Subject: Micro analog servo for models

Hello,

We make controls for small model aircraft, cars and hobby robots. We need a micro analog servo in the 3.7 g class, 500,000 a year. It is a cheap product, so piece cost and bench time matter most.

It drops into an existing mount: an opening of 20.5 x 9.2 mm, with two 1.6 mm screws 25.83 mm apart. Servos sit in tight rows, so only the mounting lugs, the arm and the lead may stand outside that outline. Allow at most 15 mm below the lugs, and 30 mm from the base to the top of the fitted arm and its screw. With lead and plug, but without arms, it should weigh under 5.5 g.

At 4.8 V it must stall at 0.069 N m, run unloaded at 500 degrees a second, and hold 0.2 kg on a link 11.5 mm from the shaft. Pulses of 1,000 to 2,000 µs command 90 degrees. Turning the arm by hand must not make it lose its position. The supply is 3.6 to 4.8 V, 0.3 A at most, through a 150 mm three-core lead whose plug fits 0.64 mm square pins at 2.54 mm.

It works outdoors in damp air, but not under water. The case should be see-through blue, like the rest of our range, and a dealer must be able to reach a broken gear with a small screwdriver. The bag should hold arms for one-, two- and four-sided linkages of 0.7 mm wire.

We are a plastics moulder and buy in motors and electronic parts. On our small presses, only easy-flowing plastics fill walls under about 1 mm. Our ordinary tools scatter by 0.1 mm. We can order finer ones where the design needs them. Assembly is by hand, with simple nests and straight pushes.

Regards,
Purchasing, small controls

# The design

### From a 6 N link to a motor

At stall the link 11.5 mm out pulls with 0.069 / 0.0115 = 6.0 N. The lasting load is 0.2 x 9.81 x 0.0115 = 0.023 N m, a third of that.

A 6 x 10 mm coreless motor gives 0.35 mN m at stall and 27,000 rpm free at 4.8 V. Five spur meshes give 3.3 x 4.4 x 3.4 x 2.5 x 2.5 = 309:1.

- Torque: 0.35 x 309 x 0.67 = 72 mN m, against 69 asked. The 0.67 is an assumed greased efficiency.
- Speed: 27,000 x 6 / 308.6 = 525 degrees a second, against 500, before gear drag.
- Current: the motor takes 0.22 A at stall, which leaves 0.08 A of the allowance for the board. Reversed at full speed it would draw up to 0.44 A, so the controller must brake it first.

Both output margins are about 5%, so the ratio can't move far either way. Gear drag above 0.017 mN m at the motor would use up the speed margin, and then a stronger motor is needed.

### Folding the gear train into 20 mm

| Choice | Taken | Alternative, and why it loses |
|---|---|---|
| Gear axes | The last four gears share two axes, at x = 1.2 and 5.6 | One axis per gear: the centres add up to 3.2 + 4.0 + 3 x 4.4 = 20.4 mm. With the output wheel's 3.4 mm radius that exceeds the 20.5 mm opening |
| Motor | Upright, at the end away from the output | Lying down: the fastest mesh becomes a right-angle pair |
| Position sensor | Potentiometer on the output axis | Beside it, geared: the extra mesh adds play to the reading |
| Case | Three parts, stacked | Two halves split along the axes: every seat and bearing is split, and any mismatch of the halves adds to their play of 0.01 to 0.04 mm |

The case is 20.0 x 8.75 mm. Motor, potentiometer and board lie below a deck whose top is 13.0 mm above the base, level with the underside of the lugs. The gears lie above it, with only the motor pinion's hub sunk 0.3 mm into it. At their nominal heights, overlapping wheels pass at least 0.15 mm apart.

### Teeth that bear a stall

The last mesh is the hardest worked. The output wheel's working radius is 4.4 x 20/28 = 3.14 mm, so the tooth force is 69 / 3.14 = 22 N. With module 0.3, a 2.95 mm common face and a form factor of about 0.45, the root stress is 22 / (2.95 x 0.3 x 0.45) = 55 MPa. Acetal yields at 65 to 70 but tires at 35, so repeated stalls can crack the teeth. At the lasting load the stress is a third, 18 MPa.

Modules grow with the torque: 0.15 in the first two meshes, 0.2 in the third, 0.3 in the last two. Every tooth root is one full round.

Nylon would also mould well, but it swells and softens in damp air. Of the gears, only the lightly loaded motor pinion is PA6. It is moulded 0.04 mm tight on the knurled shaft. Metal gears would carry more, but they would add cost and work outside the moulder's trade.

### One deck sets the centres

The middle case locates the motor's nose, both steel pins and the potentiometer's shaft, so one tool governs all four centres at the deck. The top cover's sockets and bearing set the upper ends. The pins, 0.8 x 6 and 1.0 x 9 mm, slide into blind seats with 0.01 mm of play. The top cover shuts them in, so no pin wedges the brittle case plastic. The seats' tolerance can use up that play, so pins no larger than nominal must be ordered.

These fits need gear-grade tools: bores, seats and the journal to 0.01 mm, teeth, screw pilots and centres to 0.02, gear stack heights to 0.05. Everything else accepts 0.1 mm, except the tongue and floor that pinch the lead.

### Output shaft, sensing and stops

The output gear, journal and spline are one moulding. Its 3.9 mm journal runs in the turret. Below, a D-hole grips the potentiometer's flatted shaft, with two crush ribs to take up play. The third gear idles on that shaft. A push on the output passes through this gear's hub into a boss on the deck, and so spares the potentiometer.

A lug on the gear meets stops in the turret 90 degrees each way. Those 180 degrees stay within the potentiometer's 200-degree track, so a hand can't turn it off the end while the stops hold.

The horns push onto a 20-tooth spline and are held by a 1.4 mm screw. The long horn has link holes at 6.7, 9.1 and 11.5 mm. Cross, short and single horns cover the other linkages.

### Pieces for half a million a year

| Piece | Material | Process, and what it asks of the shape |
|---|---|---|
| Three case parts | SAN, tinted blue | Injection moulded; half a degree of draft, each parted at a seam |
| Gears 1 to 4, output gear | Acetal | Injection moulded; gears 2 to 4 and the output have the gate sunk 0.25 mm, so that no stub rubs |
| Motor pinion | PA6 | Injection moulded, ring gate on the hub |
| Four horns | Acetal | Injection moulded, gated at the tip |
| Control board | FR4 | Etched and soldered |
| Two labels | PET film | Die cut |
| Motor, potentiometer, pins, screws, lead and plug | As supplied | Bought |

The case walls are 0.9 mm and thin to about 0.7 beside the large wheels and in the turrets. SAN fills that on the buyer's presses, where clear ABS and polycarbonate don't.

### Board and lead under the gearbox

The 10 x 6.7 x 0.8 mm board carries a controller and an H-bridge. It drops into the mouth of the middle case with 0.2 mm of height to spare, and ledges of the bottom cover shut it in. Two 0.4 mm wires go to the motor and three to the potentiometer.

The lead's three 0.8 mm cores lie side by side in a 2.6 mm slot. A tongue of the middle case leaves them 0.6 mm of height, so it pinches them by 0.2 mm to take the pull off the solder. Tongue and floor each 0.1 mm out would undo that, so both need a finer tolerance.

### Building and opening it

1. Press the pinion on the motor. Glue motor and potentiometer into the middle case from below.
2. From above, drop in the pins, then gears 2, 1, 3 and 4, greased.
3. Push on the output gear while a nest backs the potentiometer's shaft. Press on the top cover, whose crush-ribbed pegs hold it.
4. Turn the gearbox over. Fit the wired board, the bottom cover and two 1 x 15 mm screws.
5. Stick on the labels. Bag the servo with its horns and screws.

With the horn off, two screws free the top cover for a gear change. The labels cross only the lower seam, so they are slit only to reach the board.

### Check against the brief

| Target | Verdict |
|---|---|
| Opening 20.5 x 9.2 mm | Met: 20.0 x 8.9 over the labels |
| Screws 25.83 mm apart | Met: 2.0 mm holes at that pitch |
| 15 mm below the lugs | Met: 13.0 |
| 30 mm overall | Met: 26.0 to the horn, 27.0 to its screw |
| Under 5.5 g | 4.7 g by budget (3.7 servo, 1.0 lead and plug); to be weighed |
| Stall 0.069 N m | 0.072 calculated; to be tested |
| 500 degrees a second | 525 calculated, without gear drag; to be tested |
| Hold 0.2 kg at 11.5 mm | 0.023 N m, a third of stall; held an estimated 2 degrees off the command; to be tested |
| 90 degrees for 1,000 to 2,000 µs | Set in the controller; to be tested |
| Keeps its position when turned by hand | 180 degrees between stops, 200 of track; the stops' strength against a hand is to be tested |
| 3.6 to 4.8 V, 0.3 A | Motor 0.22 A at stall and 4.8 V, but up to 0.44 in a reversal: open until the controller limits it; whole servo to be tested |
| Lead and plug | Met: 150 mm, sockets at 2.54 mm |
| Damp air | Acetal chosen for it; the case is unsealed; to be tested |
| See-through blue, opens with a screwdriver | Met: clear tinted SAN, two cross-recess screws |
| Arms for 0.7 mm wire | Met: four horns, 0.8 mm holes |
| Cheap | Not costed: piece cost and bench time are to be worked out before tools are ordered |

Still open:

- A stall leaves the last teeth little reserve, and a blow on the horn can strip one. The buyer must say how many stalls to expect; if tests fall short, the faces must widen.
- The output has an estimated 3 degrees of play. The control loop senses it, so hunting under full load must be tested.
- A 60-degree move from rest is estimated at 0.13 s, because the motor must first speed up.
- If the first shots miss the fine fits, the tools' core pins must be resized.
- The gear stacks float up to 0.3 mm endwise while the wheels pass 0.15 mm apart, so wheels can brush at the extremes. The gap must be made to exceed 0.35 mm, the most by which two stacks can close it, plus their tolerance.
- There is no fuse. The host must remove power after a fault; the buyer has yet to say whether it can.

design.py (build123d, millimetres) builds the pieces and their assembly, and ends with product, the parts list, where each made piece names the folder of its shop programs. Its other words: bodies: what moves as one, the first standing still; joins: how the copies of a body hold; joints: a tree, each at 0 in the pose drawn; couples: gears, screws, belts and cables; cables: drawn only; order: each copy with the way it comes from, and how far; show: about six seconds of the product at work; beside: lies by the product; yearly: how many are made in a year; spec: the ratings, loads, sizes and flows of such a product; drives: what moves each axis; tools: tool points with their payload; tolerances: datums, sizes and fits that matter, by piece.

FILE: design.py
"""Sub-micro analog servo of the 3.7 g class: coreless motor, five spur stages (309:1), potentiometer and amplifier in a clear case."""
import math
from collections import namedtuple

from build123d import *

# ---- Axes, all upright in the centre plane
OUTPUT_X = 5.6
PIN_B_X = OUTPUT_X - 4.4
PIN_A_X = PIN_B_X - 4.0
MOTOR_X = PIN_A_X - 3.2
TRAVEL = 90  # for pulses of 1000 to 2000 us
STOP_ANGLE = 90  # each way from neutral

# ---- Case; heights count from the base
CASE_L, CASE_W, CORNER_R, WALL = 20, 8.75, 0.3, 0.9
DRAFT, INSIDE_R = 0.5, 0.25
LOWER_SEAM, UPPER_SEAM, ROOF = 5, 13, 17.4
CEILING = ROOF - WALL
INNER_L, INNER_W = CASE_L - 2 * WALL, CASE_W - 2 * WALL
CORNER_X, CORNER_Y, POST_R, POST_CORNER_R = 8.9, 3.3, 1.0, 0.7
SCREWS = [(CORNER_X, -CORNER_Y), (-CORNER_X, CORNER_Y)]
PEGS = [(CORNER_X, CORNER_Y), (-CORNER_X, -CORNER_Y)]
POST_HOLE_D, PEG_D, PEG_L, PEG_NOSE = 1.1, 1.0, 1.5, 0.3

# ---- Fits. The tools are gear-grade, with ground core pins that are sized at the first shots
# They hold bores, seats and the journal to 0.01, teeth, pilots and centres to 0.02, the heights in the gear stacks to 0.05; all else bears 0.1
PLAY, JOURNAL_PLAY = 0.02, 0.04  # on the diameter of a bore or seat that sets a centre, and of the output's bearing
PIN_PLAY = 0.01  # the pins slide into their seats and are shut in at both ends
SLIP = 0.05  # in seats that set no centre
FILM, END_PLAY = 0.05, 0.2  # under each gear, and over each stack: 0.3 in all, against four heights of 0.05
GAP = 0.2  # between pieces that must not touch or bind
PRESS = 0.02  # crush ribs and horns
PINION_PRESS = 0.04  # on the motor's knurl, which it still grips when damp and warm
CRUSH_R = 0.1
LEAD_IN = 0.1

# ---- Top cover
EAR_SPAN, EAR_T, EAR_R = 32.2, 1.0, 5
MOUNT_PITCH, MOUNT_HOLE_D = 25.83, 2.0
TURRET_D, TURRET_TOP, TURRET_ROOF = 8.4, 22, 0.8
RECESS_D, RECESS_DEPTH = 4.9, 0.15  # round the shaft
SMALL_TURRET_D, SMALL_TURRET_TOP, SMALL_TURRET_ROOF, SMALL_TURRET_R = 4.9, 20.2, 0.65, 0.4
BOSS_B_D, BOSS_B_TOP = 2.4, 21.2
BOSS_A_D, BOSS_A_TOP = 1.9, 18.4
DISH_D, DISH_DEPTH, PIP_D = 3.2, 0.35, 1.0
EDGE_R = 0.15
WHEEL_ROOM_D = 7.3  # the walls are eased round the large wheels
TURRET_BORE, SMALL_TURRET_BORE = 7.0, 3.5
STOP_BOTTOM, STOP_R = 19.85, 2.45
KEEPER_X, KEEPER = PIN_A_X - 1.25, (0.8, 1.4)  # post that keeps the first gear down

# ---- Middle case and bottom cover
DECK_T, PAD_H, PAD_D = 1.0, 0.1, 1.8  # the deck, and the pad that the lowest wheel runs on
DECK_UNDER = UPPER_SEAM - DECK_T
WELL_D, WELL_DEPTH = 4.4, 0.2  # round the motor and the output, their depth
RIB_T, RIB_Y = 0.7, 3.0
BOARD_RIBS_X = (-0.4, 6.4)
KEY_RIB_X = 3.4
PARTITION_X, PARTITION_T = -2.7, 0.9
SEAT_D = 3.5  # of the motor and of the potentiometer
THRUST_D = 1.9  # boss that carries the third gear
PROP_X, PROP_Y, PROP_D = 4.6, 2.8, 1.1  # two posts under the potentiometer
MOTOR_PAD_D = 2.4  # under the motor
CORE_D = 0.8  # one core of the lead
SLOT_W, PINCH = 2.6, 0.2  # the lead's slot, and how far the tongue squeezes it
LEAD_Z = WALL + CORE_D / 2
NOTCH_R, NOTCH_H, NOTCH_WALL = 0.95, 1.4, 0.5
FACET = (1.9, 1.0, 1.4)  # cut off the lower back corner under the output
LABEL_L, LABEL_H, LABEL_T, LABEL_R, LABEL_Z = 15.2, 10.2, 0.05, 0.2, 7.3

# ---- Gears. The tooth numbers and profile shifts suit the centres and leave 0.03 of backlash
# The contact ratios are 1.41, 1.45, 1.33, 1.19 and 1.19, and stay over 1 with all play and tolerance drawing the centres 0.055 apart.
Teeth = namedtuple("Teeth", "count module shift tip_d foot_d", defaults=[0])  # the root's round ends at foot_d, or at the base circle
FAST_PINION = Teeth(10, 0.15, 0.35, 1.91, 1.39)  # on the motor and the first gear
FIRST_WHEEL = Teeth(33, 0.15, -0.79, 5.07, 4.62)
SECOND_WHEEL = Teeth(44, 0.15, -0.95, 6.67, 6.21)
SECOND_PINION = Teeth(10, 0.2, 0.1, 2.5)
THIRD_WHEEL = Teeth(34, 0.2, -0.31, 7.03, 6.43)
SLOW_PINION = Teeth(8, 0.3, 0.5, 3.24)  # on the third and fourth gears
SLOW_WHEEL = Teeth(20, 0.3, 0.14, 6.73, 5.75)  # on the fourth and output gears
PRESSURE_ANGLE = 20
WHEEL_GAP = 0.15  # between wheels that overlap
FIRST_FACES = (0.95, 0.7)  # lower and upper face width of each compound gear
SECOND_FACES = (0.7, 1.0)
THIRD_FACES = (0.75, 1.6)
FOURTH_FACES = (1.35, 3.1)
MOTOR_PINION_L, OUTPUT_FACE = 2.2, 3.1
PINION_HUB_D, PINION_HUB_L = 2.2, 1.1  # sunk in the deck
GATE_X, GATE_WELL_D, GATE_WELL_DEPTH = 2.0, 1.1, 0.25  # the gate's stub stays below the wheel's face
MOTOR_PINION_Z = DECK_UNDER + 0.7
FIRST_Z = UPPER_SEAM + FILM
SECOND_Z = UPPER_SEAM + PAD_H + FILM
THIRD_Z = SECOND_Z + SECOND_FACES[0] + WHEEL_GAP
FOURTH_Z = SECOND_Z + sum(SECOND_FACES) + FILM
OUTPUT_Z = THIRD_Z + sum(THIRD_FACES) + FILM
PIN_A_D, PIN_A_L, PIN_A_Z = 0.8, 6, 11.7  # its seat
PIN_B_D, PIN_B_L, PIN_B_Z = 1.0, 9, 11.5  # its seat

# ---- Output shaft and horns
COLLAR_D, JOURNAL_D, JOURNAL_TOP, SHAFT_TOP = 4.6, 3.9, 22.2, 24.7
LUG_R, LUG_W, LUG_H = 3.3, 2.1, 1.4
SPLINE_D, SPLINE_DEPTH, SPLINE_TEETH = 3.6, 0.18, 20  # fine serration, its count
SHAFT_CHAMFER = 0.25
CRUSH_Y = 0.25
HORN_PILOT_D, HORN_PILOT_L = 1.15, 4.2  # its depth
HUB_D, HUB_H, SOCKET_L, ARM_T = 5.6, 3.7, 2.4, 0.9
HORN_HOLE_D, LINK_HOLE_D = 2.1, 0.8
LINK_RADII = (6.7, 9.1, 11.5)
ARM_W, SHORT_REACH, SINGLE_REACH = 3.2, 8.4, 6.8
LONG_REACH, LONG_TIP_W = 13.2, 3.0

# ---- Bought units
MOTOR_D, MOTOR_L, MOTOR_SHAFT_D, NOSE_D, NOSE_H = 6, 10, 0.8, 2.5, 0.5  # 0610 coreless motor
MOTOR_TOP = 11.3  # its face lies below the seat of the short pin
END_CAP_L = 1.0
MOTOR_LEAD_X, MOTOR_LEAD_Y = 1.6, 1.7  # the leads leave the side of the end cap from here
POT_D, POT_W, POT_H, POT_TAIL, POT_TOP = 6.8, 5.9, 2.6, 4.6, 11
POT_ANGLE = 200  # of its track
BUSH_D, BUSH_H, POT_SHAFT_D, POT_FLAT, POT_GRIP = 1.9, 1.1, 1.0, 0.3, 2.8  # flat: its distance from the axis
WIPER_D, WIPER_T = 4.6, 0.6  # the disc that carries the wiper, shut in the body
POT_LUG, POT_LUG_PITCH, POT_LUG_DROP = (1.0, 0.7, 0.25), 1.6, 1.3
Screw = namedtuple("Screw", "d length pitch head_d head_h")
CASE_SCREW = Screw(1.0, 15, 0.32, 1.7, 0.65)
HORN_SCREW = Screw(1.4, 5, 0.45, 2.7, 1.0)
MOUNT_SCREW = Screw(1.6, 6, 0.64, 3.1, 1.2)
CASE_PILOT_D, CASE_PILOT_TOP = 0.8, 16.9
PLUG_L, PLUG_W, PLUG_T, PLUG_PITCH = 14, 7.8, 2.6, 2.54  # JR servo plug, for 0.64 square pins at 2.54
PLUG_BACK, PLUG_NOSE_R = (4.9, 8.1, 2.9), 0.25
PLUG_ROOM, CONTACT_BOX = (13.2, 1.8, 1.6), (4.8, 1.6, 1.5)
LATCH_X, CRIMP_X = 8.3, 3.0

# ---- Board. It lies face down in the mouth of the middle case, between the partition and the corner posts
# Each row of holes is at the end away from its wires, so that the board lifts out on their slack
BOARD_L, BOARD_W, BOARD_T, BOARD_R, BOARD_X = 10, 6.7, 0.8, 0.5, 2.8
BOARD_Z = LOWER_SEAM
BOARD_AT = Location((BOARD_X, 0, BOARD_Z + BOARD_T), (0, 180, 0))
BOARD_NOTCH_X, BOARD_NOTCH_W = BOARD_X - PROP_X, PROP_D + GAP
WIRE_HOLE_D, WIRE_PITCH, WIRE_COLUMN, WIRE_D, WIRE_BEND = 0.5, 1.15, 4.05, 0.4, 1.3
LEAD_HOLES = [(WIRE_COLUMN, k * WIRE_PITCH) for k in (-1, 0, 1)]
POT_HOLES = [(-WIRE_COLUMN, k * WIRE_PITCH) for k in (-1, 0, 1)]
MOTOR_HOLES = [(-WIRE_COLUMN, k * WIRE_PITCH) for k in (-2, 2)]

PLUG_AT = Pos(14.6, 10.1, 12.6) * Rot(0, 0, -44) * Rot(0, -8, 0) * Rot(-106, 0, 0)
COIL = [(12.8, 0.7, 2.2), (14.7, 2.9, 6.6), (17.9, 8.4, 7.2), (11.2, 13.0, 4.3), (9.8, 10.8, 2.6), (12.5, 6.6, 1.7), (16.5, 4.8, 3.9),
        (19.0, 5.6, 5.2), (20.0, 9.5, 6.3), (12.3, 16.4, 4.7), (11.2, 15.2, 2.2), (12.4, 10.6, 1.2), (16.1, 8.4, 1.6), (20.5, 11.2, 1.8),
        (20.8, 13.5, 4.1), (19.5, 14.0, 10.4), (15.3, 13.8, 15.1), (12.5, 11.8, 14.6), (12.4, 9.6, 9.9), (15.8, 8.4, 4.5), (19.7, 7.1, 3.1),
        (22.9, 9.5, 1.5), (15.9, 18.6, 4.8), (14.6, 18.5, 5.9), (13.3, 13.4, 11.0)]
FAN_L = 10  # the cores part over this length before the plug
KIT_X = -45

ON_BASE = (Align.CENTER, Align.CENTER, Align.MIN)


# ---- Features that the mouldings share
def at_angle(r, angle):
    return r * math.cos(angle), r * math.sin(angle)


def level(z, x=0, y=0, toward=1):
    """A level sketch plane that faces up, or down."""
    return Plane((x, y, z), x_dir=(1, 0, 0), z_dir=(0, 0, toward))


def drafted(section, z0, z1, mode=Mode.ADD):
    """A section at z0, drawn out to z1 with the mould's draft."""
    with BuildPart() as prism:
        extrude(section, amount=z1 - z0, dir=(0, 0, 1))
        draft(prism.faces().filter_by(Plane.XY, reverse=True), level(z0, toward=z1 - z0), DRAFT)
    add(prism.part, mode=mode)


def boss(x, y, z0, z1, d, taper=DRAFT, mode=Mode.ADD):
    """A round boss or hole, d across at z0, that narrows toward z1."""
    length = abs(z1 - z0)
    with Locations(level(z0, x, y, z1 - z0)):
        if taper:
            Cone(d / 2, d / 2 - length * math.tan(math.radians(taper)), length, align=ON_BASE, mode=mode)
        else:
            Cylinder(d / 2, length, align=ON_BASE, mode=mode)


def rib(x, y, z0, z1, length, width, mode=Mode.ADD):
    """A rib or slot, length by width at z0, that narrows toward z1."""
    with BuildSketch(level(z0, x, y)) as section:
        Rectangle(length, width)
    drafted(section.sketch, z0, z1, mode)


def lead_in(x, y, z, d, toward, size=LEAD_IN):
    """A chamfer at the mouth of a hole that runs from z up (1) or down (-1)."""
    with Locations(level(z, x, y, toward)):
        Cone(d / 2 + size, d / 2 - size, 2 * size, align=ON_BASE, mode=Mode.SUBTRACT)


def peg(x, y, z, toward):
    """A locating peg with a tapered nose."""
    nose = z + toward * (PEG_L - PEG_NOSE)
    boss(x, y, z, nose, PEG_D, taper=0)
    boss(x, y, nose, z + toward * PEG_L, PEG_D, taper=25)


def case_block(z0, z1):
    with BuildSketch(level(z0)) as outline:
        RectangleRounded(CASE_L, CASE_W, CORNER_R)
    drafted(outline.sketch, z0, z1)


def room(mouth, floor):
    """Hollows a case part from its open side, and leaves a post in each corner."""
    with BuildSketch(level(mouth)) as outline:
        Rectangle(INNER_L, INNER_W)
        with GridLocations(CASE_L, CASE_W, 2, 2):
            Rectangle(CASE_L - 2 * (CORNER_X - POST_R), CASE_W - 2 * (CORNER_Y - POST_R), mode=Mode.SUBTRACT)
        by_reach = outline.vertices().sort_by(lambda v: abs(v.X) + abs(v.Y))
        fillet(by_reach[:4], POST_CORNER_R)
        fillet(by_reach[4:], CORNER_R)
    with BuildPart() as hollow:
        drafted(outline.sketch, mouth, floor)
        fillet(hollow.edges().filter_by_position(Axis.Z, floor - SLIP, floor + SLIP), INSIDE_R)
    add(hollow.part, mode=Mode.SUBTRACT)


def side_ribs(x, z0, z1):
    """A rib on each long wall."""
    depth = CASE_W / 2 - WALL / 2 - RIB_Y
    for side in (-1, 1):
        rib(x, side * (RIB_Y + depth / 2), z0, z1, RIB_T, depth)


# ---- Case. The three parts share one origin, the middle of the base
def make_top_cover():
    bore_top, small_bore_top = TURRET_TOP - TURRET_ROOF, SMALL_TURRET_TOP - SMALL_TURRET_ROOF
    with BuildPart() as cover:
        case_block(UPPER_SEAM, ROOF)
        fillet(cover.edges().group_by(Axis.Z)[-1], EDGE_R)
        with BuildSketch(level(UPPER_SEAM), mode=Mode.PRIVATE) as ears:
            SlotOverall(EAR_SPAN, 2 * EAR_R)
            Rectangle(EAR_SPAN, CASE_W, mode=Mode.INTERSECT)
        drafted(ears.sketch, UPPER_SEAM, UPPER_SEAM + EAR_T)
        # Turrets and pin bosses
        for x, top, d, r in ((OUTPUT_X, TURRET_TOP, TURRET_D, EDGE_R), (PIN_B_X, SMALL_TURRET_TOP, SMALL_TURRET_D, SMALL_TURRET_R),
                             (PIN_A_X, BOSS_A_TOP, BOSS_A_D, EDGE_R), (PIN_B_X, BOSS_B_TOP, BOSS_B_D, EDGE_R)):
            with BuildPart() as turret:
                boss(x, 0, CEILING, top, d)
                fillet(turret.edges().sort_by(Axis.Z)[-1], r)
        boss(OUTPUT_X, 0, TURRET_TOP, TURRET_TOP - RECESS_DEPTH, RECESS_D, taper=45, mode=Mode.SUBTRACT)
        room(UPPER_SEAM, CEILING)
        for x, top, d in ((OUTPUT_X, bore_top, TURRET_BORE), (PIN_B_X, small_bore_top, SMALL_TURRET_BORE)):
            boss(x, 0, UPPER_SEAM, CEILING, WHEEL_ROOM_D, mode=Mode.SUBTRACT)
            boss(x, 0, CEILING, top, d, mode=Mode.SUBTRACT)
        # Bearing of the output, and sockets of the pins
        boss(OUTPUT_X, 0, bore_top, TURRET_TOP, JOURNAL_D + JOURNAL_PLAY, taper=0, mode=Mode.SUBTRACT)
        lead_in(OUTPUT_X, 0, bore_top, JOURNAL_D + JOURNAL_PLAY, 1)
        for x, mouth, top, d in ((PIN_A_X, CEILING, PIN_A_Z + PIN_A_L, PIN_A_D), (PIN_B_X, small_bore_top, PIN_B_Z + PIN_B_L, PIN_B_D)):
            boss(x, 0, mouth, top + GAP, d + PIN_PLAY, taper=0, mode=Mode.SUBTRACT)
            lead_in(x, 0, mouth, d + PIN_PLAY, 1, 2 * LEAD_IN)
        # Dish over the motor, with a pip in its middle
        boss(MOTOR_X, 0, CEILING, CEILING - DISH_DEPTH, DISH_D + WALL, taper=45)
        boss(MOTOR_X, 0, ROOF, ROOF - DISH_DEPTH, DISH_D, taper=45, mode=Mode.SUBTRACT)
        boss(MOTOR_X, 0, ROOF - DISH_DEPTH, ROOF - LEAD_IN, PIP_D, taper=30)
        # Keeper of the first gear, and the two stops
        rib(KEEPER_X, 0, CEILING, FIRST_Z + sum(FIRST_FACES) + END_PLAY, *KEEPER)
        with BuildSketch(level(STOP_BOTTOM, OUTPUT_X)):
            for side in (-1, 1):
                with Locations(Rot(0, 0, side * STOP_ANGLE)):
                    Polygon((LUG_W / 2, side * LUG_W / 2), (TURRET_D / 2, side * LUG_W / 2), (TURRET_D / 2, side * TURRET_D / 2), align=None)
            Circle((TURRET_D + TURRET_BORE) / 4, mode=Mode.INTERSECT)
            Circle(STOP_R, mode=Mode.SUBTRACT)
        extrude(amount=bore_top - STOP_BOTTOM)
        # Fastenings
        for x in (-MOUNT_PITCH / 2, MOUNT_PITCH / 2):
            boss(x, 0, UPPER_SEAM + EAR_T, UPPER_SEAM, MOUNT_HOLE_D, taper=0, mode=Mode.SUBTRACT)
        for x, y in SCREWS:
            boss(x, y, UPPER_SEAM, CASE_PILOT_TOP, CASE_PILOT_D, taper=0, mode=Mode.SUBTRACT)
            lead_in(x, y, UPPER_SEAM, CASE_PILOT_D, 1)
        # Three crush ribs on each peg centre the cover's bearings, and keep it on until it is screwed
        for x, y in PEGS:
            peg(x, y, UPPER_SEAM, -1)
            for k in range(3):
                dx, dy = at_angle((POST_HOLE_D + PRESS) / 2 - CRUSH_R, k * math.tau / 3)
                boss(x + dx, y + dy, UPPER_SEAM, UPPER_SEAM - PEG_L + PEG_NOSE, 2 * CRUSH_R)
    return cover.part


def make_middle_case():
    with BuildPart() as case:
        case_block(LOWER_SEAM, UPPER_SEAM)
        room(LOWER_SEAM, DECK_UNDER)
        # Pocket of the board, with a lead-in; the ribs are its floor, and key the potentiometer
        with BuildSketch(level(BOARD_Z, BOARD_X)):
            Rectangle(BOARD_L + 2 * GAP, INNER_W + 2 * GAP)
        extrude(amount=2 * GAP, taper=45, mode=Mode.SUBTRACT)
        for x in (KEY_RIB_X, *BOARD_RIBS_X):
            side_ribs(x, DECK_UNDER, BOARD_Z + BOARD_T + GAP)
        # Bosses under the deck, and the cradle of the motor
        for x, z, d in ((MOTOR_X, MOTOR_TOP, SEAT_D), (PIN_A_X, MOTOR_TOP, BOSS_A_D), (PIN_B_X, POT_TOP, BOSS_B_D), (OUTPUT_X, POT_TOP, SEAT_D)):
            boss(x, 0, DECK_UNDER, z, d)
        rib(PARTITION_X, 0, DECK_UNDER, LOWER_SEAM, PARTITION_T, CASE_W - WALL)
        side_ribs(MOTOR_X, DECK_UNDER, LOWER_SEAM)
        boss(MOTOR_X, 0, LOWER_SEAM, MOTOR_TOP, MOTOR_D + 0.16, mode=Mode.SUBTRACT)
        # Deck: wells, the thrust boss of the output axis, whose foot is eased for the second wheel, and the pad of the second gear
        for x in (MOTOR_X, OUTPUT_X):
            boss(x, 0, UPPER_SEAM, UPPER_SEAM - WELL_DEPTH, WELL_D, taper=30, mode=Mode.SUBTRACT)
        boss(OUTPUT_X, 0, UPPER_SEAM - WELL_DEPTH, THIRD_Z - GAP, SEAT_D)
        boss(PIN_B_X, 0, THIRD_Z, UPPER_SEAM, SECOND_WHEEL.tip_d + 2 * WHEEL_GAP, mode=Mode.SUBTRACT)
        boss(OUTPUT_X, 0, UPPER_SEAM - WELL_DEPTH, THIRD_Z - FILM, THRUST_D)
        boss(PIN_B_X, 0, UPPER_SEAM, UPPER_SEAM + PAD_H, PAD_D, taper=30)
        # The deck sets all four centres. The potentiometer's shaft runs in the thrust boss, and its bush is glued where that puts it
        bush_top = POT_TOP + BUSH_H + LEAD_IN
        for x, mouth, end, d in ((MOTOR_X, MOTOR_TOP, UPPER_SEAM, NOSE_D + PLAY), (OUTPUT_X, POT_TOP, bush_top, BUSH_D + SLIP), (OUTPUT_X, bush_top, THIRD_Z, POT_SHAFT_D + PLAY),
                                 (PIN_A_X, UPPER_SEAM, PIN_A_Z, PIN_A_D + PIN_PLAY), (PIN_B_X, UPPER_SEAM + PAD_H, PIN_B_Z, PIN_B_D + PIN_PLAY)):
            boss(x, 0, mouth, end, d, taper=0, mode=Mode.SUBTRACT)
            lead_in(x, 0, mouth, d, end - mouth)
        # Tongue that pinches the lead
        rib((CASE_L - WALL) / 2, 0, LOWER_SEAM, WALL + CORE_D - PINCH, WALL, SLOT_W - GAP)
        for x, y in SCREWS + PEGS:
            boss(x, y, LOWER_SEAM, UPPER_SEAM, POST_HOLE_D, taper=0, mode=Mode.SUBTRACT)
    return case.part


def make_bottom_cover():
    with BuildPart() as cover:
        case_block(LOWER_SEAM, 0)
        fillet(cover.edges().group_by(Axis.Z)[0], EDGE_R)
        room(LOWER_SEAM, WALL)
        # Corner notches for the screw heads
        for x, y in SCREWS:
            out_x, out_y = math.copysign(1, x), math.copysign(1, y)
            pad = NOTCH_R + NOTCH_WALL + WALL / 2
            with BuildSketch(level(WALL)):
                with Locations((x + out_x * (WALL - pad) / 2, y + out_y * (WALL - pad) / 2)):
                    RectangleRounded(pad + 0.2, pad + 0.2, 0.8)
                with Locations((MOTOR_X, 0)):
                    Circle(MOTOR_D / 2, mode=Mode.SUBTRACT)
            extrude(amount=NOTCH_H + NOTCH_WALL - WALL)
            with BuildSketch():
                with Locations((x + out_x * 2, y + out_y * 2)):
                    RectangleRounded(2 * (2 + NOTCH_R), 2 * (2 + NOTCH_R), NOTCH_R)
            extrude(amount=NOTCH_H, mode=Mode.SUBTRACT)
            boss(x, y, NOTCH_H, LOWER_SEAM, POST_HOLE_D, taper=0, mode=Mode.SUBTRACT)
        for x, y in PEGS:
            peg(x, y, LOWER_SEAM, 1)
        # A pad backs the motor, and two posts through the board's notches back the potentiometer; they stand clear, and the cover seats on its rim
        boss(MOTOR_X, 0, WALL, MOTOR_TOP - MOTOR_L - GAP, MOTOR_PAD_D, taper=30)
        prop_top = POT_TOP - POT_H - GAP
        for y in (-PROP_Y, PROP_Y):
            with BuildPart() as prop:
                boss(PROP_X, y, WALL, prop_top, PROP_D)
                chamfer(prop.edges().sort_by(Axis.Z)[-1], LEAD_IN)
        # Ledges of the board, slot of the lead, corner facet
        for x in (*BOARD_RIBS_X, PROP_X):
            side_ribs(x, WALL, BOARD_Z)
        rib((CASE_L - WALL) / 2, 0, LOWER_SEAM, WALL, 2 * WALL, SLOT_W, mode=Mode.SUBTRACT)
        slope = Vector(1 / FACET[0], 1 / FACET[1], -1 / FACET[2])
        split(bisect_by=Plane((CASE_L / 2, CASE_W / 2, FACET[2]), z_dir=slope), keep=Keep.BOTTOM)
    return cover.part


def make_label():
    with BuildPart() as label:
        with BuildSketch():
            RectangleRounded(LABEL_L, LABEL_H, LABEL_R)
        extrude(amount=LABEL_T)
    return label.part


# ---- Gears
def involute_teeth(teeth, z, toward, gap=False):
    """The outline of a spur gear at height z, with a tooth, or a gap, pointing at its mate. Each root is one full round."""
    count, module, shift, tip_d, foot_d = teeth
    pressure, step = math.radians(PRESSURE_ANGLE), 2 * math.pi / count
    base, tip = module * count / 2 * math.cos(pressure), tip_d / 2
    foot = foot_d / 2 or base
    start, radial = max(foot, base), min(foot, base)  # inside the base circle the flank is radial

    def half(r):
        """Half the angle that a tooth takes at radius r."""
        roll = math.acos(base / max(r, base))
        return (math.pi / 2 + 2 * shift * math.tan(pressure)) / count + math.tan(pressure) - pressure - math.tan(roll) + roll

    foot_roll = math.acos(radial / foot)
    centre_roll = foot_roll + step / 2 - half(foot)
    root = radial * ((1 - math.sin(centre_roll)) / math.cos(centre_roll) + math.tan(foot_roll))
    flank = [start + (tip - start) * (k / 4) ** 2 for k in range(5)]
    with BuildSketch(level(z)) as outline:
        with BuildLine():
            for k in range(count):
                middle = math.radians(toward) + (k + gap / 2) * step
                for side in (-1, 1):
                    Spline(*[at_angle(r, middle + side * half(r)) for r in flank])
                    if foot < base:
                        Line(*[at_angle(r, middle + side * half(r)) for r in (foot, base)])
                ThreePointArc(*[at_angle(tip, middle + side * half(tip)) for side in (-1, 0, 1)])
                ThreePointArc(at_angle(foot, middle + half(foot)), at_angle(root, middle + step / 2), at_angle(foot, middle + step - half(foot)))
        make_face()
    return outline.sketch


def gate_well():
    """A dimple in the underside of a wheel, with the gate on its floor."""
    boss(GATE_X, 0, 0, GATE_WELL_DEPTH, GATE_WELL_D, taper=20, mode=Mode.SUBTRACT)


def compound_gear(lower, upper, faces, pin_d, gated_below=True):
    """Two toothed outlines in one moulding that runs free on its pin."""
    with BuildPart() as gear:
        extrude(lower, amount=faces[0], dir=(0, 0, 1))
        extrude(upper, amount=faces[1], dir=(0, 0, 1))
        boss(0, 0, 0, sum(faces), pin_d + PLAY, taper=0, mode=Mode.SUBTRACT)
        lead_in(0, 0, 0, pin_d + PLAY, 1, LEAD_IN / 2)
        if gated_below:
            gate_well()
    return gear.part


def make_motor_pinion():
    with BuildPart() as pinion:
        extrude(involute_teeth(FAST_PINION, 0, 0), amount=MOTOR_PINION_L, dir=(0, 0, 1))
        boss(0, 0, 0, PINION_HUB_L, PINION_HUB_D, taper=0)
        boss(0, 0, 0, MOTOR_PINION_L, MOTOR_SHAFT_D - PINION_PRESS, taper=0, mode=Mode.SUBTRACT)
        lead_in(0, 0, 0, MOTOR_SHAFT_D - PINION_PRESS, 1, LEAD_IN / 2)
    return pinion.part


def make_first_gear():
    return compound_gear(involute_teeth(FAST_PINION, 0, 0), involute_teeth(FIRST_WHEEL, FIRST_FACES[0], 180, gap=True), FIRST_FACES, PIN_A_D, gated_below=False)


def make_second_gear():
    return compound_gear(involute_teeth(SECOND_WHEEL, 0, 180, gap=True), involute_teeth(SECOND_PINION, SECOND_FACES[0], 0), SECOND_FACES, PIN_B_D)


def make_third_gear():
    return compound_gear(involute_teeth(THIRD_WHEEL, 0, 180, gap=True), involute_teeth(SLOW_PINION, THIRD_FACES[0], 180, gap=True), THIRD_FACES, POT_SHAFT_D)


def make_fourth_gear():
    return compound_gear(involute_teeth(SLOW_WHEEL, 0, 0), involute_teeth(SLOW_PINION, FOURTH_FACES[0], 0, gap=True), FOURTH_FACES, PIN_B_D)


def serration(z, play=0):
    """The section of the output spline: round crests and round valleys."""
    tip, step = (SPLINE_D + play) / 2, 2 * math.pi / SPLINE_TEETH
    pitch = tip - SPLINE_DEPTH / 2
    with BuildSketch(level(z)) as section:
        with BuildLine():
            for k in range(SPLINE_TEETH):
                for middle, r in ((k, tip), (k + 0.5, tip - SPLINE_DEPTH)):
                    ThreePointArc(at_angle(pitch, (middle - 0.25) * step), at_angle(r, middle * step), at_angle(pitch, (middle + 0.25) * step))
        make_face()
    return section.sketch


def flatted_shaft(z, play=0):
    """The section of the potentiometer's shaft where it has its flat."""
    with BuildSketch(level(z)) as section:
        Circle((POT_SHAFT_D + play) / 2)
        with Locations((POT_FLAT + play / 2, 0)):
            Rectangle(POT_SHAFT_D, POT_SHAFT_D, align=(Align.MIN, Align.CENTER), mode=Mode.SUBTRACT)
    return section.sketch


def make_output_gear():
    shoulder, journal, top = TURRET_TOP - TURRET_ROOF - END_PLAY - OUTPUT_Z, JOURNAL_TOP - OUTPUT_Z, SHAFT_TOP - OUTPUT_Z
    with BuildPart() as gear:
        extrude(serration(journal), amount=top - journal)
        with Locations((0, 0, top)):
            Cone(SPLINE_D / 2 - SHAFT_CHAMFER + top, SPLINE_D / 2 - SHAFT_CHAMFER, top, align=(Align.CENTER, Align.CENTER, Align.MAX), mode=Mode.INTERSECT)
        extrude(involute_teeth(SLOW_WHEEL, 0, 180), amount=OUTPUT_FACE, dir=(0, 0, 1))
        boss(0, 0, OUTPUT_FACE, shoulder, COLLAR_D)
        boss(0, 0, shoulder, journal, JOURNAL_D, taper=0)
        # Stop lug, on teeth that never come into mesh
        with BuildSketch():
            Circle(LUG_R)
            Rectangle(LUG_R + 1, LUG_W, align=(Align.MIN, Align.CENTER), mode=Mode.INTERSECT)
        extrude(amount=OUTPUT_FACE + LUG_H)
        gate_well()
        # D-hole, whose floor stays clear of the potentiometer's shaft; two crush ribs bear on the flat and take up the play
        with BuildSketch():
            add(flatted_shaft(0, PLAY / 2))
            with Locations(*[(POT_FLAT - PRESS + CRUSH_R, side * CRUSH_Y) for side in (-1, 1)]):
                Circle(CRUSH_R, mode=Mode.SUBTRACT)
        extrude(amount=POT_GRIP + 2 * GAP, mode=Mode.SUBTRACT)
        lead_in(0, 0, 0, POT_SHAFT_D, 1, 2 * LEAD_IN)
        # Pilot for the horn screw
        boss(0, 0, top, top - HORN_PILOT_L, HORN_PILOT_D, taper=0, mode=Mode.SUBTRACT)
        lead_in(0, 0, top, HORN_PILOT_D, -1, 2 * LEAD_IN)
    return gear.part


# ---- Horns, lying on their flat face
def horn(arms, link_holes):
    with BuildPart() as part:
        extrude(arms, amount=ARM_T)
        boss(0, 0, ARM_T, HUB_H, HUB_D)
        # The socket is a push fit on the spline
        extrude(serration(HUB_H - SOCKET_L, -PRESS), amount=SOCKET_L, mode=Mode.SUBTRACT)
        lead_in(0, 0, HUB_H, SPLINE_D - 2 * SPLINE_DEPTH, -1, 0.3)
        boss(0, 0, 0, HUB_H, HORN_HOLE_D, taper=0, mode=Mode.SUBTRACT)
        for x, y in link_holes:
            boss(x, y, 0, ARM_T, LINK_HOLE_D, taper=0, mode=Mode.SUBTRACT)
    return part.part


def straight_arms(count, reach):
    with BuildSketch() as arms:
        Circle(HUB_D / 2)
        with PolarLocations(reach / 2, count):
            SlotOverall(reach, ARM_W)
    return arms.sketch


def make_cross_horn():
    return horn(straight_arms(4, SHORT_REACH), [at_angle(LINK_RADII[0], k * math.pi / 2) for k in range(4)])


def make_short_horn():
    return horn(straight_arms(2, SHORT_REACH), [(side * LINK_RADII[0], 0) for side in (-1, 1)])


def make_single_horn():
    return horn(straight_arms(1, SINGLE_REACH), [(SINGLE_REACH - ARM_W / 2, 0)])


def make_long_horn():
    hub, tip, centre = HUB_D / 2 + 0.1, LONG_TIP_W / 2, LONG_REACH - LONG_TIP_W / 2
    normal = math.acos((hub - tip) / centre)
    (hub_x, hub_y), (tip_x, tip_y) = at_angle(hub, normal), at_angle(tip, normal)
    with BuildSketch() as arms:
        with BuildLine():
            for side in (-1, 1):
                ThreePointArc((-hub_x, side * hub_y), (0, side * hub), (hub_x, side * hub_y))
                ThreePointArc((side * (centre + tip_x), -tip_y), (side * LONG_REACH, 0), (side * (centre + tip_x), tip_y))
                for end in (-1, 1):
                    Line((end * hub_x, side * hub_y), (end * (centre + tip_x), side * tip_y))
        make_face()
    return horn(arms.sketch, [(side * r, 0) for side in (-1, 1) for r in LINK_RADII])


# ---- Board
def make_control_board():
    with BuildPart() as board:
        with BuildSketch():
            RectangleRounded(BOARD_L, BOARD_W, BOARD_R)
            with Locations(*LEAD_HOLES, *POT_HOLES, *MOTOR_HOLES):
                Circle(WIRE_HOLE_D / 2, mode=Mode.SUBTRACT)
            with Locations(*[(BOARD_NOTCH_X, side * BOARD_W / 2) for side in (-1, 1)]):
                SlotCenterToCenter(BOARD_W - 2 * PROP_Y, BOARD_NOTCH_W, rotation=90, mode=Mode.SUBTRACT)
        extrude(amount=BOARD_T)
    return board.part


# ---- Bought units
def dowel_pin(d, length):
    """A plain ground pin, alike at both ends."""
    with BuildPart() as pin:
        Cylinder(d / 2, length, align=ON_BASE)
        chamfer(pin.edges().filter_by(GeomType.CIRCLE), d / 10)
    return pin.part


def make_short_pin():
    return dowel_pin(PIN_A_D, PIN_A_L)


def make_long_pin():
    return dowel_pin(PIN_B_D, PIN_B_L)


def make_motor():
    """The can with its nose; the front face is at z = 0."""
    with BuildPart() as motor:
        boss(0, 0, 0, END_CAP_L - MOTOR_L, MOTOR_D, taper=0)
        fillet(motor.edges().sort_by(Axis.Z)[-1], 0.3)
        boss(0, 0, 0, NOSE_H, NOSE_D, taper=0)
        boss(0, 0, NOSE_H, -MOTOR_L, MOTOR_SHAFT_D + PLAY / 2, taper=0, mode=Mode.SUBTRACT)
    return motor.part


def make_motor_end_cap():
    """It carries the brushes, and the two leads leave it."""
    with BuildPart() as cap:
        Cylinder(MOTOR_D / 2 - LEAD_IN, END_CAP_L, align=ON_BASE)
        chamfer(cap.edges().sort_by(Axis.Z)[0], 0.3)
        with BuildSketch(Plane.YZ.offset(MOTOR_LEAD_X)):
            with Locations(*[(side * MOTOR_LEAD_Y, END_CAP_L / 2) for side in (-1, 1)]):
                Circle(WIRE_D / 2 + SLIP)
        extrude(amount=MOTOR_D / 2, mode=Mode.SUBTRACT)
    return cap.part


def make_motor_rotor():
    with BuildPart() as rotor:
        boss(0, 0, END_CAP_L + SLIP - MOTOR_L, MOTOR_PINION_Z + MOTOR_PINION_L - MOTOR_TOP, MOTOR_SHAFT_D, taper=0)
        chamfer(rotor.edges().sort_by(Axis.Z)[-1], LEAD_IN)
    return rotor.part


def make_potentiometer():
    """Body, bearing bush and three lugs; the face that bears on the seat is at z = 0."""
    with BuildPart() as pot:
        with BuildSketch():
            Circle(POT_D / 2)
            Rectangle(POT_D, POT_W, mode=Mode.INTERSECT)
            Rectangle(POT_TAIL, POT_W, align=(Align.MAX, Align.CENTER))
        extrude(amount=-POT_H)
        boss(0, 0, 0, BUSH_H, BUSH_D, taper=0)
        chamfer(pot.edges().sort_by(Axis.Z)[-1], LEAD_IN)
        boss(0, 0, BUSH_H, -POT_H, POT_SHAFT_D + PLAY, taper=0, mode=Mode.SUBTRACT)
        # The shaft floats endwise on its wiper spring, as far as the output can move
        with Locations((0, 0, -POT_H / 2)):
            Cylinder(WIPER_D / 2 + 2 * SLIP, WIPER_T + 2 * END_PLAY, mode=Mode.SUBTRACT)
        with Locations(*[(-POT_TAIL - POT_LUG[0] / 2, k * POT_LUG_PITCH, -POT_LUG_DROP) for k in (-1, 0, 1)]):
            Box(*POT_LUG)
    return pot.part


def make_potentiometer_shaft():
    shoulder = OUTPUT_Z - POT_TOP
    with BuildPart() as shaft:
        with Locations((0, 0, -POT_H / 2)):
            Cylinder(WIPER_D / 2, WIPER_T)
        boss(0, 0, -POT_H, shoulder, POT_SHAFT_D, taper=0)
        extrude(flatted_shaft(shoulder), amount=POT_GRIP)
        chamfer(shaft.faces().sort_by(Axis.Z)[-1].edges(), LEAD_IN)
    return shaft.part


def tapping_screw(size):
    """A pointed pan-head screw with a cross recess; the head bears at z = 0."""
    with BuildPart() as screw:
        Cylinder(size.head_d / 2, size.head_h, align=ON_BASE)
        fillet(screw.edges().sort_by(Axis.Z)[-1], size.head_h / 2)
        boss(0, 0, 0, size.d - size.length, size.d, taper=0)
        boss(0, 0, size.d - size.length, -size.length, size.d, taper=22)
        with BuildSketch(Plane.XZ) as slot:
            with Locations((0, size.head_h)):
                Trapezoid(0.6 * size.head_d, 0.6 * size.head_h, 60, rotation=180, align=(Align.CENTER, Align.MIN))
        for turn in (0, 90):
            extrude(slot.sketch.rotate(Axis.Z, turn), amount=size.head_d / 14, both=True, mode=Mode.SUBTRACT)
    return screw.part


def make_case_screw():
    return tapping_screw(CASE_SCREW)


def make_horn_screw():
    return tapping_screw(HORN_SCREW)


def make_mounting_screw():
    return tapping_screw(MOUNT_SCREW)


def make_plug_housing():
    """The wires enter at x = 0; the latches are on the upper face."""
    from_back, hanging = (Align.MIN, Align.CENTER, Align.CENTER), (Align.MIN, Align.CENTER, Align.MAX)
    with BuildPart() as plug:
        Box(PLUG_L, PLUG_W, PLUG_T, align=from_back)
        chamfer(plug.edges().filter_by(Axis.X).group_by(Axis.Z)[0], 0.5)
        fillet(plug.faces().sort_by(Axis.X)[-1].edges(), PLUG_NOSE_R)
        with Locations((0, 0, PLUG_T / 2)):
            Box(*PLUG_BACK, align=hanging)
        for y in (-PLUG_PITCH, 0, PLUG_PITCH):
            with Locations((0, y, 0)):
                Box(*PLUG_ROOM, align=from_back, mode=Mode.SUBTRACT)
                Box(PLUG_L, 0.9, 0.9, align=from_back, mode=Mode.SUBTRACT)
            with BuildSketch(Plane.YZ.offset(PLUG_L)):
                with Locations((y, 0)):
                    Rectangle(1.4, 1.4)
            extrude(amount=-0.5, taper=30, mode=Mode.SUBTRACT)
            # Window, and the latch that drops behind the contact
            with BuildSketch(level(PLUG_T / 2, LATCH_X, y)):
                with Locations((-0.7, 0)):
                    Rectangle(5.4, PLUG_ROOM[1])
                Rectangle(4, PLUG_ROOM[1] - 0.5, align=(Align.MAX, Align.CENTER), mode=Mode.SUBTRACT)
            extrude(amount=-PLUG_T / 2, mode=Mode.SUBTRACT)
            with BuildSketch(Plane.XZ.offset(-y)):
                Polygon((LATCH_X, PLUG_ROOM[2] / 2), (LATCH_X - 1.2, PLUG_ROOM[2] / 2), (LATCH_X, PLUG_ROOM[2] / 2 - 0.35), align=None)
            extrude(amount=(PLUG_ROOM[1] - 0.5) / 2, both=True)
    return plug.part


def make_socket_contact():
    """A box socket with its crimp barrel, in the plug's frame."""
    length, width, height = CONTACT_BOX
    from_back, strip = (Align.MIN, Align.CENTER, Align.CENTER), 0.2
    with BuildPart() as contact:
        with Locations((LATCH_X + SLIP, 0, 0)):
            Box(*CONTACT_BOX, align=from_back)
            Box(length, width - 2 * strip, 0.6, align=from_back, mode=Mode.SUBTRACT)
        with Locations((CRIMP_X, 0, -height / 2)):
            Box(LATCH_X + SLIP - CRIMP_X, 0.8, strip, align=(Align.MIN, Align.CENTER, Align.MIN))
        with BuildSketch(Plane.YZ.offset(CRIMP_X)):
            Circle(height / 2 - SLIP)
            Circle(CORE_D / 2, mode=Mode.SUBTRACT)
        extrude(amount=2.5)
    return contact.part


# ---- Places and wiring
def label_place(turn):
    """On a long face of the middle case, leaning with its draft."""
    return Rot(0, 0, turn) * Pos(0, -CASE_W / 2, LOWER_SEAM) * Rot(90 - DRAFT, 0, 0) * Pos(0, LABEL_Z - LOWER_SEAM, 0)


def lying(size, x, y):
    """A screw that lies on the rim of its head and the end of its shank."""
    tilt = math.atan((size.head_d - size.d) / 2 / (size.length - size.d))
    return Pos(x, y, size.head_d / 2 * math.cos(tilt)) * Rot(90 - math.degrees(tilt), 0, 0)


def wire(d, colour, *stations):
    return {"d": d, "finish": colour + " plastic", "through": [["case", list(point), list(way)] for point, way in stations]}


def board_hole(hole, z):
    """Where a hole of the fitted board lies, on its face at height z."""
    x, y, _ = (BOARD_AT * Pos(*hole)).position
    return Vector(x, y, z)


def quarter_turn(start, way_in, end, way_out):
    """The three stations of a round bend."""
    chord, bulge = end - start, (Vector(way_in).normalized() - Vector(way_out)).normalized()
    return (start, way_in), ((start + end) / 2 + bulge * chord.length * math.tan(math.pi / 8) / 2, chord.normalized()), (end, way_out)


def lead_core(k, colour, steps=60):
    """One core of the flat lead: from its hole in the board, along the floor, out through the slot, round the coil and into its contact."""
    plug = Plane(PLUG_AT)
    path = Spline((CASE_L / 2, 0, LEAD_Z), *COIL, plug.origin, tangents=((1, 0, 0), plug.x_dir), tangent_scalars=(1, 1))
    across, core = Vector(0, 1, 0), []
    for n in range(steps + 1):
        way = path % (n / steps)
        across = (across - way * across.dot(way)).normalized()
        parted = math.sin(math.pi / 2 * max(0, 1 - path.length * (1 - n / steps) / FAN_L)) ** 2
        core.append(path @ (n / steps) + (across * CORE_D * (1 - parted) - plug.y_dir * PLUG_PITCH * parted) * k)
    hole = board_hole(LEAD_HOLES[k + 1], BOARD_Z)
    floor = Vector(hole.X + BOARD_Z - LEAD_Z, k * CORE_D, LEAD_Z)
    return wire(CORE_D, colour, *quarter_turn(hole, (0, 0, -1), floor, (1, 0, 0)), (core[0], (1, 0, 0)),
                *[(core[n], (core[n + 1] - core[n - 1]).normalized()) for n in range(1, steps)],
                (core[-1], plug.x_dir), (core[-1] + plug.x_dir * (CRIMP_X + 1), plug.x_dir))

def motor_wire(k, colour):
    """From the end cap, along the floor between the lead and the post, and up into the far end of the board."""
    hole = board_hole(MOTOR_HOLES[k], BOARD_Z)
    cap = Vector(MOTOR_X + MOTOR_LEAD_X, math.copysign(MOTOR_LEAD_Y, hole.Y), MOTOR_TOP - MOTOR_L + END_CAP_L / 2)
    floor = Vector(hole.X - (BOARD_Z - cap.Z), cap.Y, cap.Z)
    _, bend, _ = quarter_turn(floor, (1, 0, 0), Vector(hole.X, cap.Y, hole.Z), (0, 0, 1))
    return wire(WIRE_D, colour, (cap, (1, 0, 0)), (floor, (1, 0, 0)), bend, (hole, (0, hole.Y - cap.Y, BOARD_Z - bend[0].Z)))


def pot_wire(k, colour):
    """From a lug, back under the potentiometer, and down into the far end of the board."""
    lug = Vector(OUTPUT_X - POT_TAIL - POT_LUG[0], k * POT_LUG_PITCH, POT_TOP - POT_LUG_DROP)
    hole = board_hole(POT_HOLES[k + 1], BOARD_Z + BOARD_T)
    side, under = lug + (-WIRE_BEND, 0, -WIRE_BEND), lug + (0, 0, -2 * WIRE_BEND)
    over = Vector(hole.X - (under.Z - hole.Z), hole.Y, under.Z)
    return wire(WIRE_D, colour, *quarter_turn(lug, (-1, 0, 0), side, (0, 0, -1)), *quarter_turn(side, (0, 0, -1), under, (1, 0, 0))[1:],
                *quarter_turn(over, (1, 0, 0), hole, (0, 0, -1)))


if __name__ == "__main__":
    case_screw, mounting_screw, label, contact = make_case_screw(), make_mounting_screw(), make_label(), make_socket_contact()
    assembly = Compound(children=[
        Location((0, 0, 0)) * make_middle_case(),  # Middle case-1
        Location((0, 0, 0)) * make_top_cover(),  # Top cover-1
        Location((0, 0, 0)) * make_bottom_cover(),  # Bottom cover-1
        *[Location((x, y, NOTCH_H), (180, 0, 0)) * case_screw for x, y in SCREWS],  # Case screw
        *[label_place(turn) * label for turn in (0, 180)],  # Label
        Location((PIN_A_X, 0, PIN_A_Z)) * make_short_pin(),  # Short pin-1
        Location((PIN_B_X, 0, PIN_B_Z)) * make_long_pin(),  # Long pin-1
        Location((MOTOR_X, 0, MOTOR_TOP)) * make_motor(),  # Motor-1
        Location((MOTOR_X, 0, MOTOR_TOP - MOTOR_L)) * make_motor_end_cap(),  # Motor end cap-1
        Location((MOTOR_X, 0, MOTOR_TOP)) * make_motor_rotor(),  # Motor rotor-1
        Location((MOTOR_X, 0, MOTOR_PINION_Z)) * make_motor_pinion(),  # Motor pinion-1
        Location((PIN_A_X, 0, FIRST_Z)) * make_first_gear(),  # First gear-1
        Location((PIN_B_X, 0, SECOND_Z)) * make_second_gear(),  # Second gear-1
        Location((OUTPUT_X, 0, THIRD_Z)) * make_third_gear(),  # Third gear-1
        Location((PIN_B_X, 0, FOURTH_Z)) * make_fourth_gear(),  # Fourth gear-1
        Location((OUTPUT_X, 0, OUTPUT_Z)) * make_output_gear(),  # Output gear-1
        Location((OUTPUT_X, 0, POT_TOP)) * make_potentiometer(),  # Potentiometer-1
        Location((OUTPUT_X, 0, POT_TOP)) * make_potentiometer_shaft(),  # Potentiometer shaft-1
        BOARD_AT * make_control_board(),  # Control board-1
        PLUG_AT * make_plug_housing(),  # Plug housing-1
        *[PLUG_AT * Pos(0, k * PLUG_PITCH, 0) * contact for k in (1, 0, -1)],  # Socket contact
        Location((KIT_X + 7, -6, 0), (0, 0, 45)) * make_cross_horn(),  # Cross horn-1
        Location((KIT_X, 9.6, 0)) * make_long_horn(),  # Long horn-1
        Location((KIT_X - 5, 3.2, 0)) * make_short_horn(),  # Short horn-1
        Location((KIT_X + 7, 3.2, 0)) * make_single_horn(),  # Single horn-1
        lying(HORN_SCREW, KIT_X - 3, -10) * make_horn_screw(),  # Horn screw-1
        *[lying(MOUNT_SCREW, KIT_X - x, -10) * mounting_screw for x in (7, 11)],  # Mounting screw
    ])


def tapping(size, length=None):
    """The thread of a screw that cuts its own."""
    return [{"male": True, "d": size.d, "pitch": -size.pitch, "from": [0, 0, (length or size.length) - size.length], "to": [0, 0, -size.length]}]


def hinge(name, x):
    return {"name": name, "type": "hinge", "on": "case", "moves": name, "at": [x, 0, UPPER_SEAM], "axis": [0, 0, 1]}


def mesh(fast, slow, pinion, wheel, between):
    return {"follows": fast, "drive": slow, "ratio": -wheel.count / pinion.count, "between": between}


ACETAL = "acetal (POM)"
BLUE, WHITE = "#0f55dc clear plastic", "white plastic"
MOTOR = "coreless DC motor 0610, 4.8 V, 22 ohm, 27000 rpm, 0.22 A and 0.35 mN m at stall, knurled 0.8 mm shaft"
POT = f"servo potentiometer 5 kohm, {POT_ANGLE} degrees, flatted 1 mm steel shaft"
PLUG = "JR servo plug on a 150 mm lead, 3 crimp sockets at 2.54 mm, 4.8 V 3 A"
KIT = ["Cross horn-1", "Long horn-1", "Short horn-1", "Single horn-1", "Horn screw-1", "Mounting screw-1", "Mounting screw-2"]
UP, DOWN = [0, 0, 1], [0, 0, -1]

product = {
    "name": "Sub-micro analog servo, 3.7 g",
    "yearly": 500000,
    "pieces": {
        # The case is tinted SAN, since clear ABS and PC don't fill its thinnest walls of 0.7
        # SAN bears no wedging, so the pins slide in, the pegs grip by crush ribs, and the screws cut their thread
        "Top cover": {"folder": "top_cover", "material": "SAN", "finish": BLUE},
        "Middle case": {"folder": "middle_case", "material": "SAN", "finish": BLUE},
        "Bottom cover": {"folder": "bottom_cover", "material": "SAN", "finish": BLUE},
        "Label": {"folder": "label", "material": "PET", "finish": WHITE},
        # Gears and horns are acetal, which keeps its size and strength in damp air; only the fast, lightly loaded pinion is nylon
        "Motor pinion": {"folder": "motor_pinion", "material": "PA6", "finish": WHITE},
        "First gear": {"folder": "first_gear", "material": ACETAL, "finish": WHITE},
        "Second gear": {"folder": "second_gear", "material": ACETAL, "finish": WHITE},
        "Third gear": {"folder": "third_gear", "material": ACETAL, "finish": WHITE},
        "Fourth gear": {"folder": "fourth_gear", "material": ACETAL, "finish": WHITE},
        "Output gear": {"folder": "output_gear", "material": ACETAL, "finish": WHITE},
        "Cross horn": {"folder": "cross_horn", "material": ACETAL, "finish": WHITE},
        "Long horn": {"folder": "long_horn", "material": ACETAL, "finish": WHITE},
        "Short horn": {"folder": "short_horn", "material": ACETAL, "finish": WHITE},
        "Single horn": {"folder": "single_horn", "material": ACETAL, "finish": WHITE},
        "Control board": {"folder": "control_board", "material": "FR4", "finish": "green"},
        "Short pin": {"bought": f"dowel pin {PIN_A_D:g} x {PIN_A_L:g}, hardened and ground", "material": "stainless steel 420", "finish": "stainless steel"},
        "Long pin": {"bought": f"dowel pin {PIN_B_D:g} x {PIN_B_L:g}, hardened and ground", "material": "stainless steel 420", "finish": "stainless steel"},
        "Motor": {"bought": MOTOR, "material": "steel", "finish": "nickel", "grams": 1.1},
        "Motor end cap": {"bought": MOTOR, "material": "PBT-GF30", "finish": "black plastic", "grams": 0.04},
        "Motor rotor": {"bought": MOTOR, "material": "steel", "finish": "stainless steel", "grams": 0.05},
        "Potentiometer": {"bought": POT, "material": "PBT-GF30", "finish": "#1d6b4a plastic", "grams": 0.2},
        "Potentiometer shaft": {"bought": POT, "material": "stainless steel 420", "finish": "stainless steel", "grams": 0.1},
        "Plug housing": {"bought": PLUG, "material": "PA6", "finish": "black plastic", "grams": 0.2},
        "Socket contact": {"bought": PLUG, "material": "phosphor bronze", "finish": "gold", "grams": 0.06},
        "Case screw": {"bought": "pan-head thread-cutting screw 1 x 15, fluted point, cross recess", "material": "steel", "finish": "nickel", "threads": tapping(CASE_SCREW, 4.5)},
        "Horn screw": {"bought": "pan-head tapping screw 1.4 x 5, cross recess", "material": "steel", "finish": "blackened steel", "threads": tapping(HORN_SCREW)},
        "Mounting screw": {"bought": "pan-head tapping screw 1.6 x 6, cross recess", "material": "steel", "finish": "blackened steel", "threads": tapping(MOUNT_SCREW)},
    },
    # The third gear idles on the potentiometer's shaft. Only the output gear turns that shaft, by its flat.
    # A push on the output goes through the third gear's hub into the thrust boss of the deck, and a pull into the turret's roof.
    "bodies": {
        "case": ["Middle case-1"],
        "output": ["Output gear-1", "Potentiometer shaft-1"],
        "fourth gear": ["Fourth gear-1"],
        "third gear": ["Third gear-1"],
        "second gear": ["Second gear-1"],
        "first gear": ["First gear-1"],
        "rotor": ["Motor rotor-1", "Motor pinion-1"],
    },
    "joins": [
        ["Motor pinion-1", "Motor rotor-1", "press"],
        ["Motor-1", "Middle case-1", "glue"],
        ["Potentiometer-1", "Middle case-1", "glue"],
        ["Label-1", "Middle case-1", "glue"],
        ["Label-1", "Bottom cover-1", "glue"],
        ["Label-2", "Middle case-1", "glue"],
        ["Label-2", "Bottom cover-1", "glue"],
    ],
    "joints": [
        # The range is what the pulses command; by hand the shaft turns on to its stops, STOP_ANGLE each way
        {**hinge("output", OUTPUT_X), "range": [-TRAVEL / 2, TRAVEL / 2]},
        hinge("fourth gear", PIN_B_X),
        hinge("third gear", OUTPUT_X),
        hinge("second gear", PIN_B_X),
        hinge("first gear", PIN_A_X),
        hinge("rotor", MOTOR_X),
    ],
    # Teeth and pins run in a plastic-safe synthetic (PAO) grease with PTFE, NLGI 1, friction about 0.08; it is no piece here
    "couples": [
        mesh("fourth gear", "output", SLOW_PINION, SLOW_WHEEL, ["Fourth gear-1", "Output gear-1"]),
        mesh("third gear", "fourth gear", SLOW_PINION, SLOW_WHEEL, ["Third gear-1", "Fourth gear-1"]),
        mesh("second gear", "third gear", SECOND_PINION, THIRD_WHEEL, ["Second gear-1", "Third gear-1"]),
        mesh("first gear", "second gear", FAST_PINION, SECOND_WHEEL, ["First gear-1", "Second gear-1"]),
        mesh("rotor", "first gear", FAST_PINION, FIRST_WHEEL, ["Motor pinion-1", "First gear-1"]),
    ],
    # The roots of the last three meshes bear up to 55 MPa at the peak torque and 18 at the rated, where acetal yields at 65 to 70 and tires at 35.
    "drives": [{"joint": "output", "by": ["Motor-1", "Motor rotor-1"], "rated": 0.023, "peak": 0.069, "speed": 500}],
    "tools": [{"on": "Output gear-1", "at": [OUTPUT_X + LINK_RADII[-1], 0, SHAFT_TOP + HUB_H - SOCKET_L], "payload_kg": 0.2}],
    # One rail: 3.6 to 4.8 V, 0.3 A at most, from the host through the plug, on the red and black cores to J1.
    # Command: pulses of 1 to 2 ms on the white core, through R1 to the controller U1.
    # Motor: 0.22 A at stall from the H-bridge U2 (1.8 A), at J2, on the red and blue wires. After 2 s of stall U1 cuts its 1 W to 0.4.
    # Potentiometer: across the rail, wiper to U1, on three wires. There is no brake or stop button: the host takes pulses or power away.
    "cables": [
        lead_core(-1, "black"), lead_core(0, "red"), lead_core(1, "white"),
        motor_wire(0, "red"), motor_wire(1, "blue"),
        pot_wire(-1, "red"), pot_wire(0, "yellow"), pot_wire(1, "black"),
    ],
    "order": [
        {"put": ["Middle case-1"]},
        {"group": "motor", "steps": [{"put": ["Motor-1", "Motor end cap-1", "Motor rotor-1"]}, {"put": ["Motor pinion-1"], "from": UP, "travel": 4}]},
        {"put": ["@motor"], "from": DOWN, "travel": 15},
        {"put": ["Potentiometer-1", "Potentiometer shaft-1"], "from": DOWN, "travel": 19},
        {"put": ["Short pin-1", "Long pin-1"], "from": UP, "travel": 5},
        {"put": ["Second gear-1"], "from": UP, "travel": 9},
        {"put": ["First gear-1"], "from": UP, "travel": 9},
        {"put": ["Third gear-1"], "from": UP, "travel": 11},
        {"put": ["Fourth gear-1"], "from": UP, "travel": 13},
        # The nest backs the lower end of the potentiometer's shaft while the output gear is pushed on
        {"put": ["Output gear-1"], "from": UP, "travel": 15},
        {"put": ["Top cover-1"], "from": UP, "travel": 28},
        # The closed gearbox is turned over and stays so; the board drops into its pocket, and the bottom cover shuts it in.
        {"put": ["Control board-1"], "from": DOWN, "travel": 19},
        {"put": ["Plug housing-1", "Socket contact-1", "Socket contact-2", "Socket contact-3"], "from": UP, "travel": 20},
        {"put": ["Bottom cover-1"], "from": DOWN, "travel": 26},
        {"put": ["Case screw-1", "Case screw-2"], "from": DOWN, "travel": 36},
        {"put": ["Label-1"], "from": [0, -1, 0], "travel": 12},
        {"put": ["Label-2"], "from": [0, 1, 0], "travel": 12},
        {"put": KIT, "from": UP, "travel": 5},
    ],
    "show": [
        {"move": {"output": TRAVEL / 2}, "seconds": 1},
        {"move": {"output": -TRAVEL / 2}, "seconds": 1.6},
        {"move": {"output": 0}, "seconds": 0.8},
        {"move": {"output": 30}, "seconds": 0.7},
        {"move": {"output": -30}, "seconds": 1.1},
        {"move": {"output": 0}, "seconds": 0.8},
    ],
    "beside": KIT,
    # The pinion's bore may come out smaller than drawn but hardly larger, so that each one grips the knurl
    "tolerances": {"Motor pinion": {"features": [{"at": [0, 0, MOTOR_PINION_L / 2], "size": [-0.05, 0.01]}]}},
    "spec": {
        "grams": 4.7,
        "volts": 4.8,
        "watts": 1.1,
        "mates": [["Top cover-1", f"holes {MOUNT_PITCH}"]],
        "loads": [{"joint": "output", "newton_metres": 0.069}],
    },
}
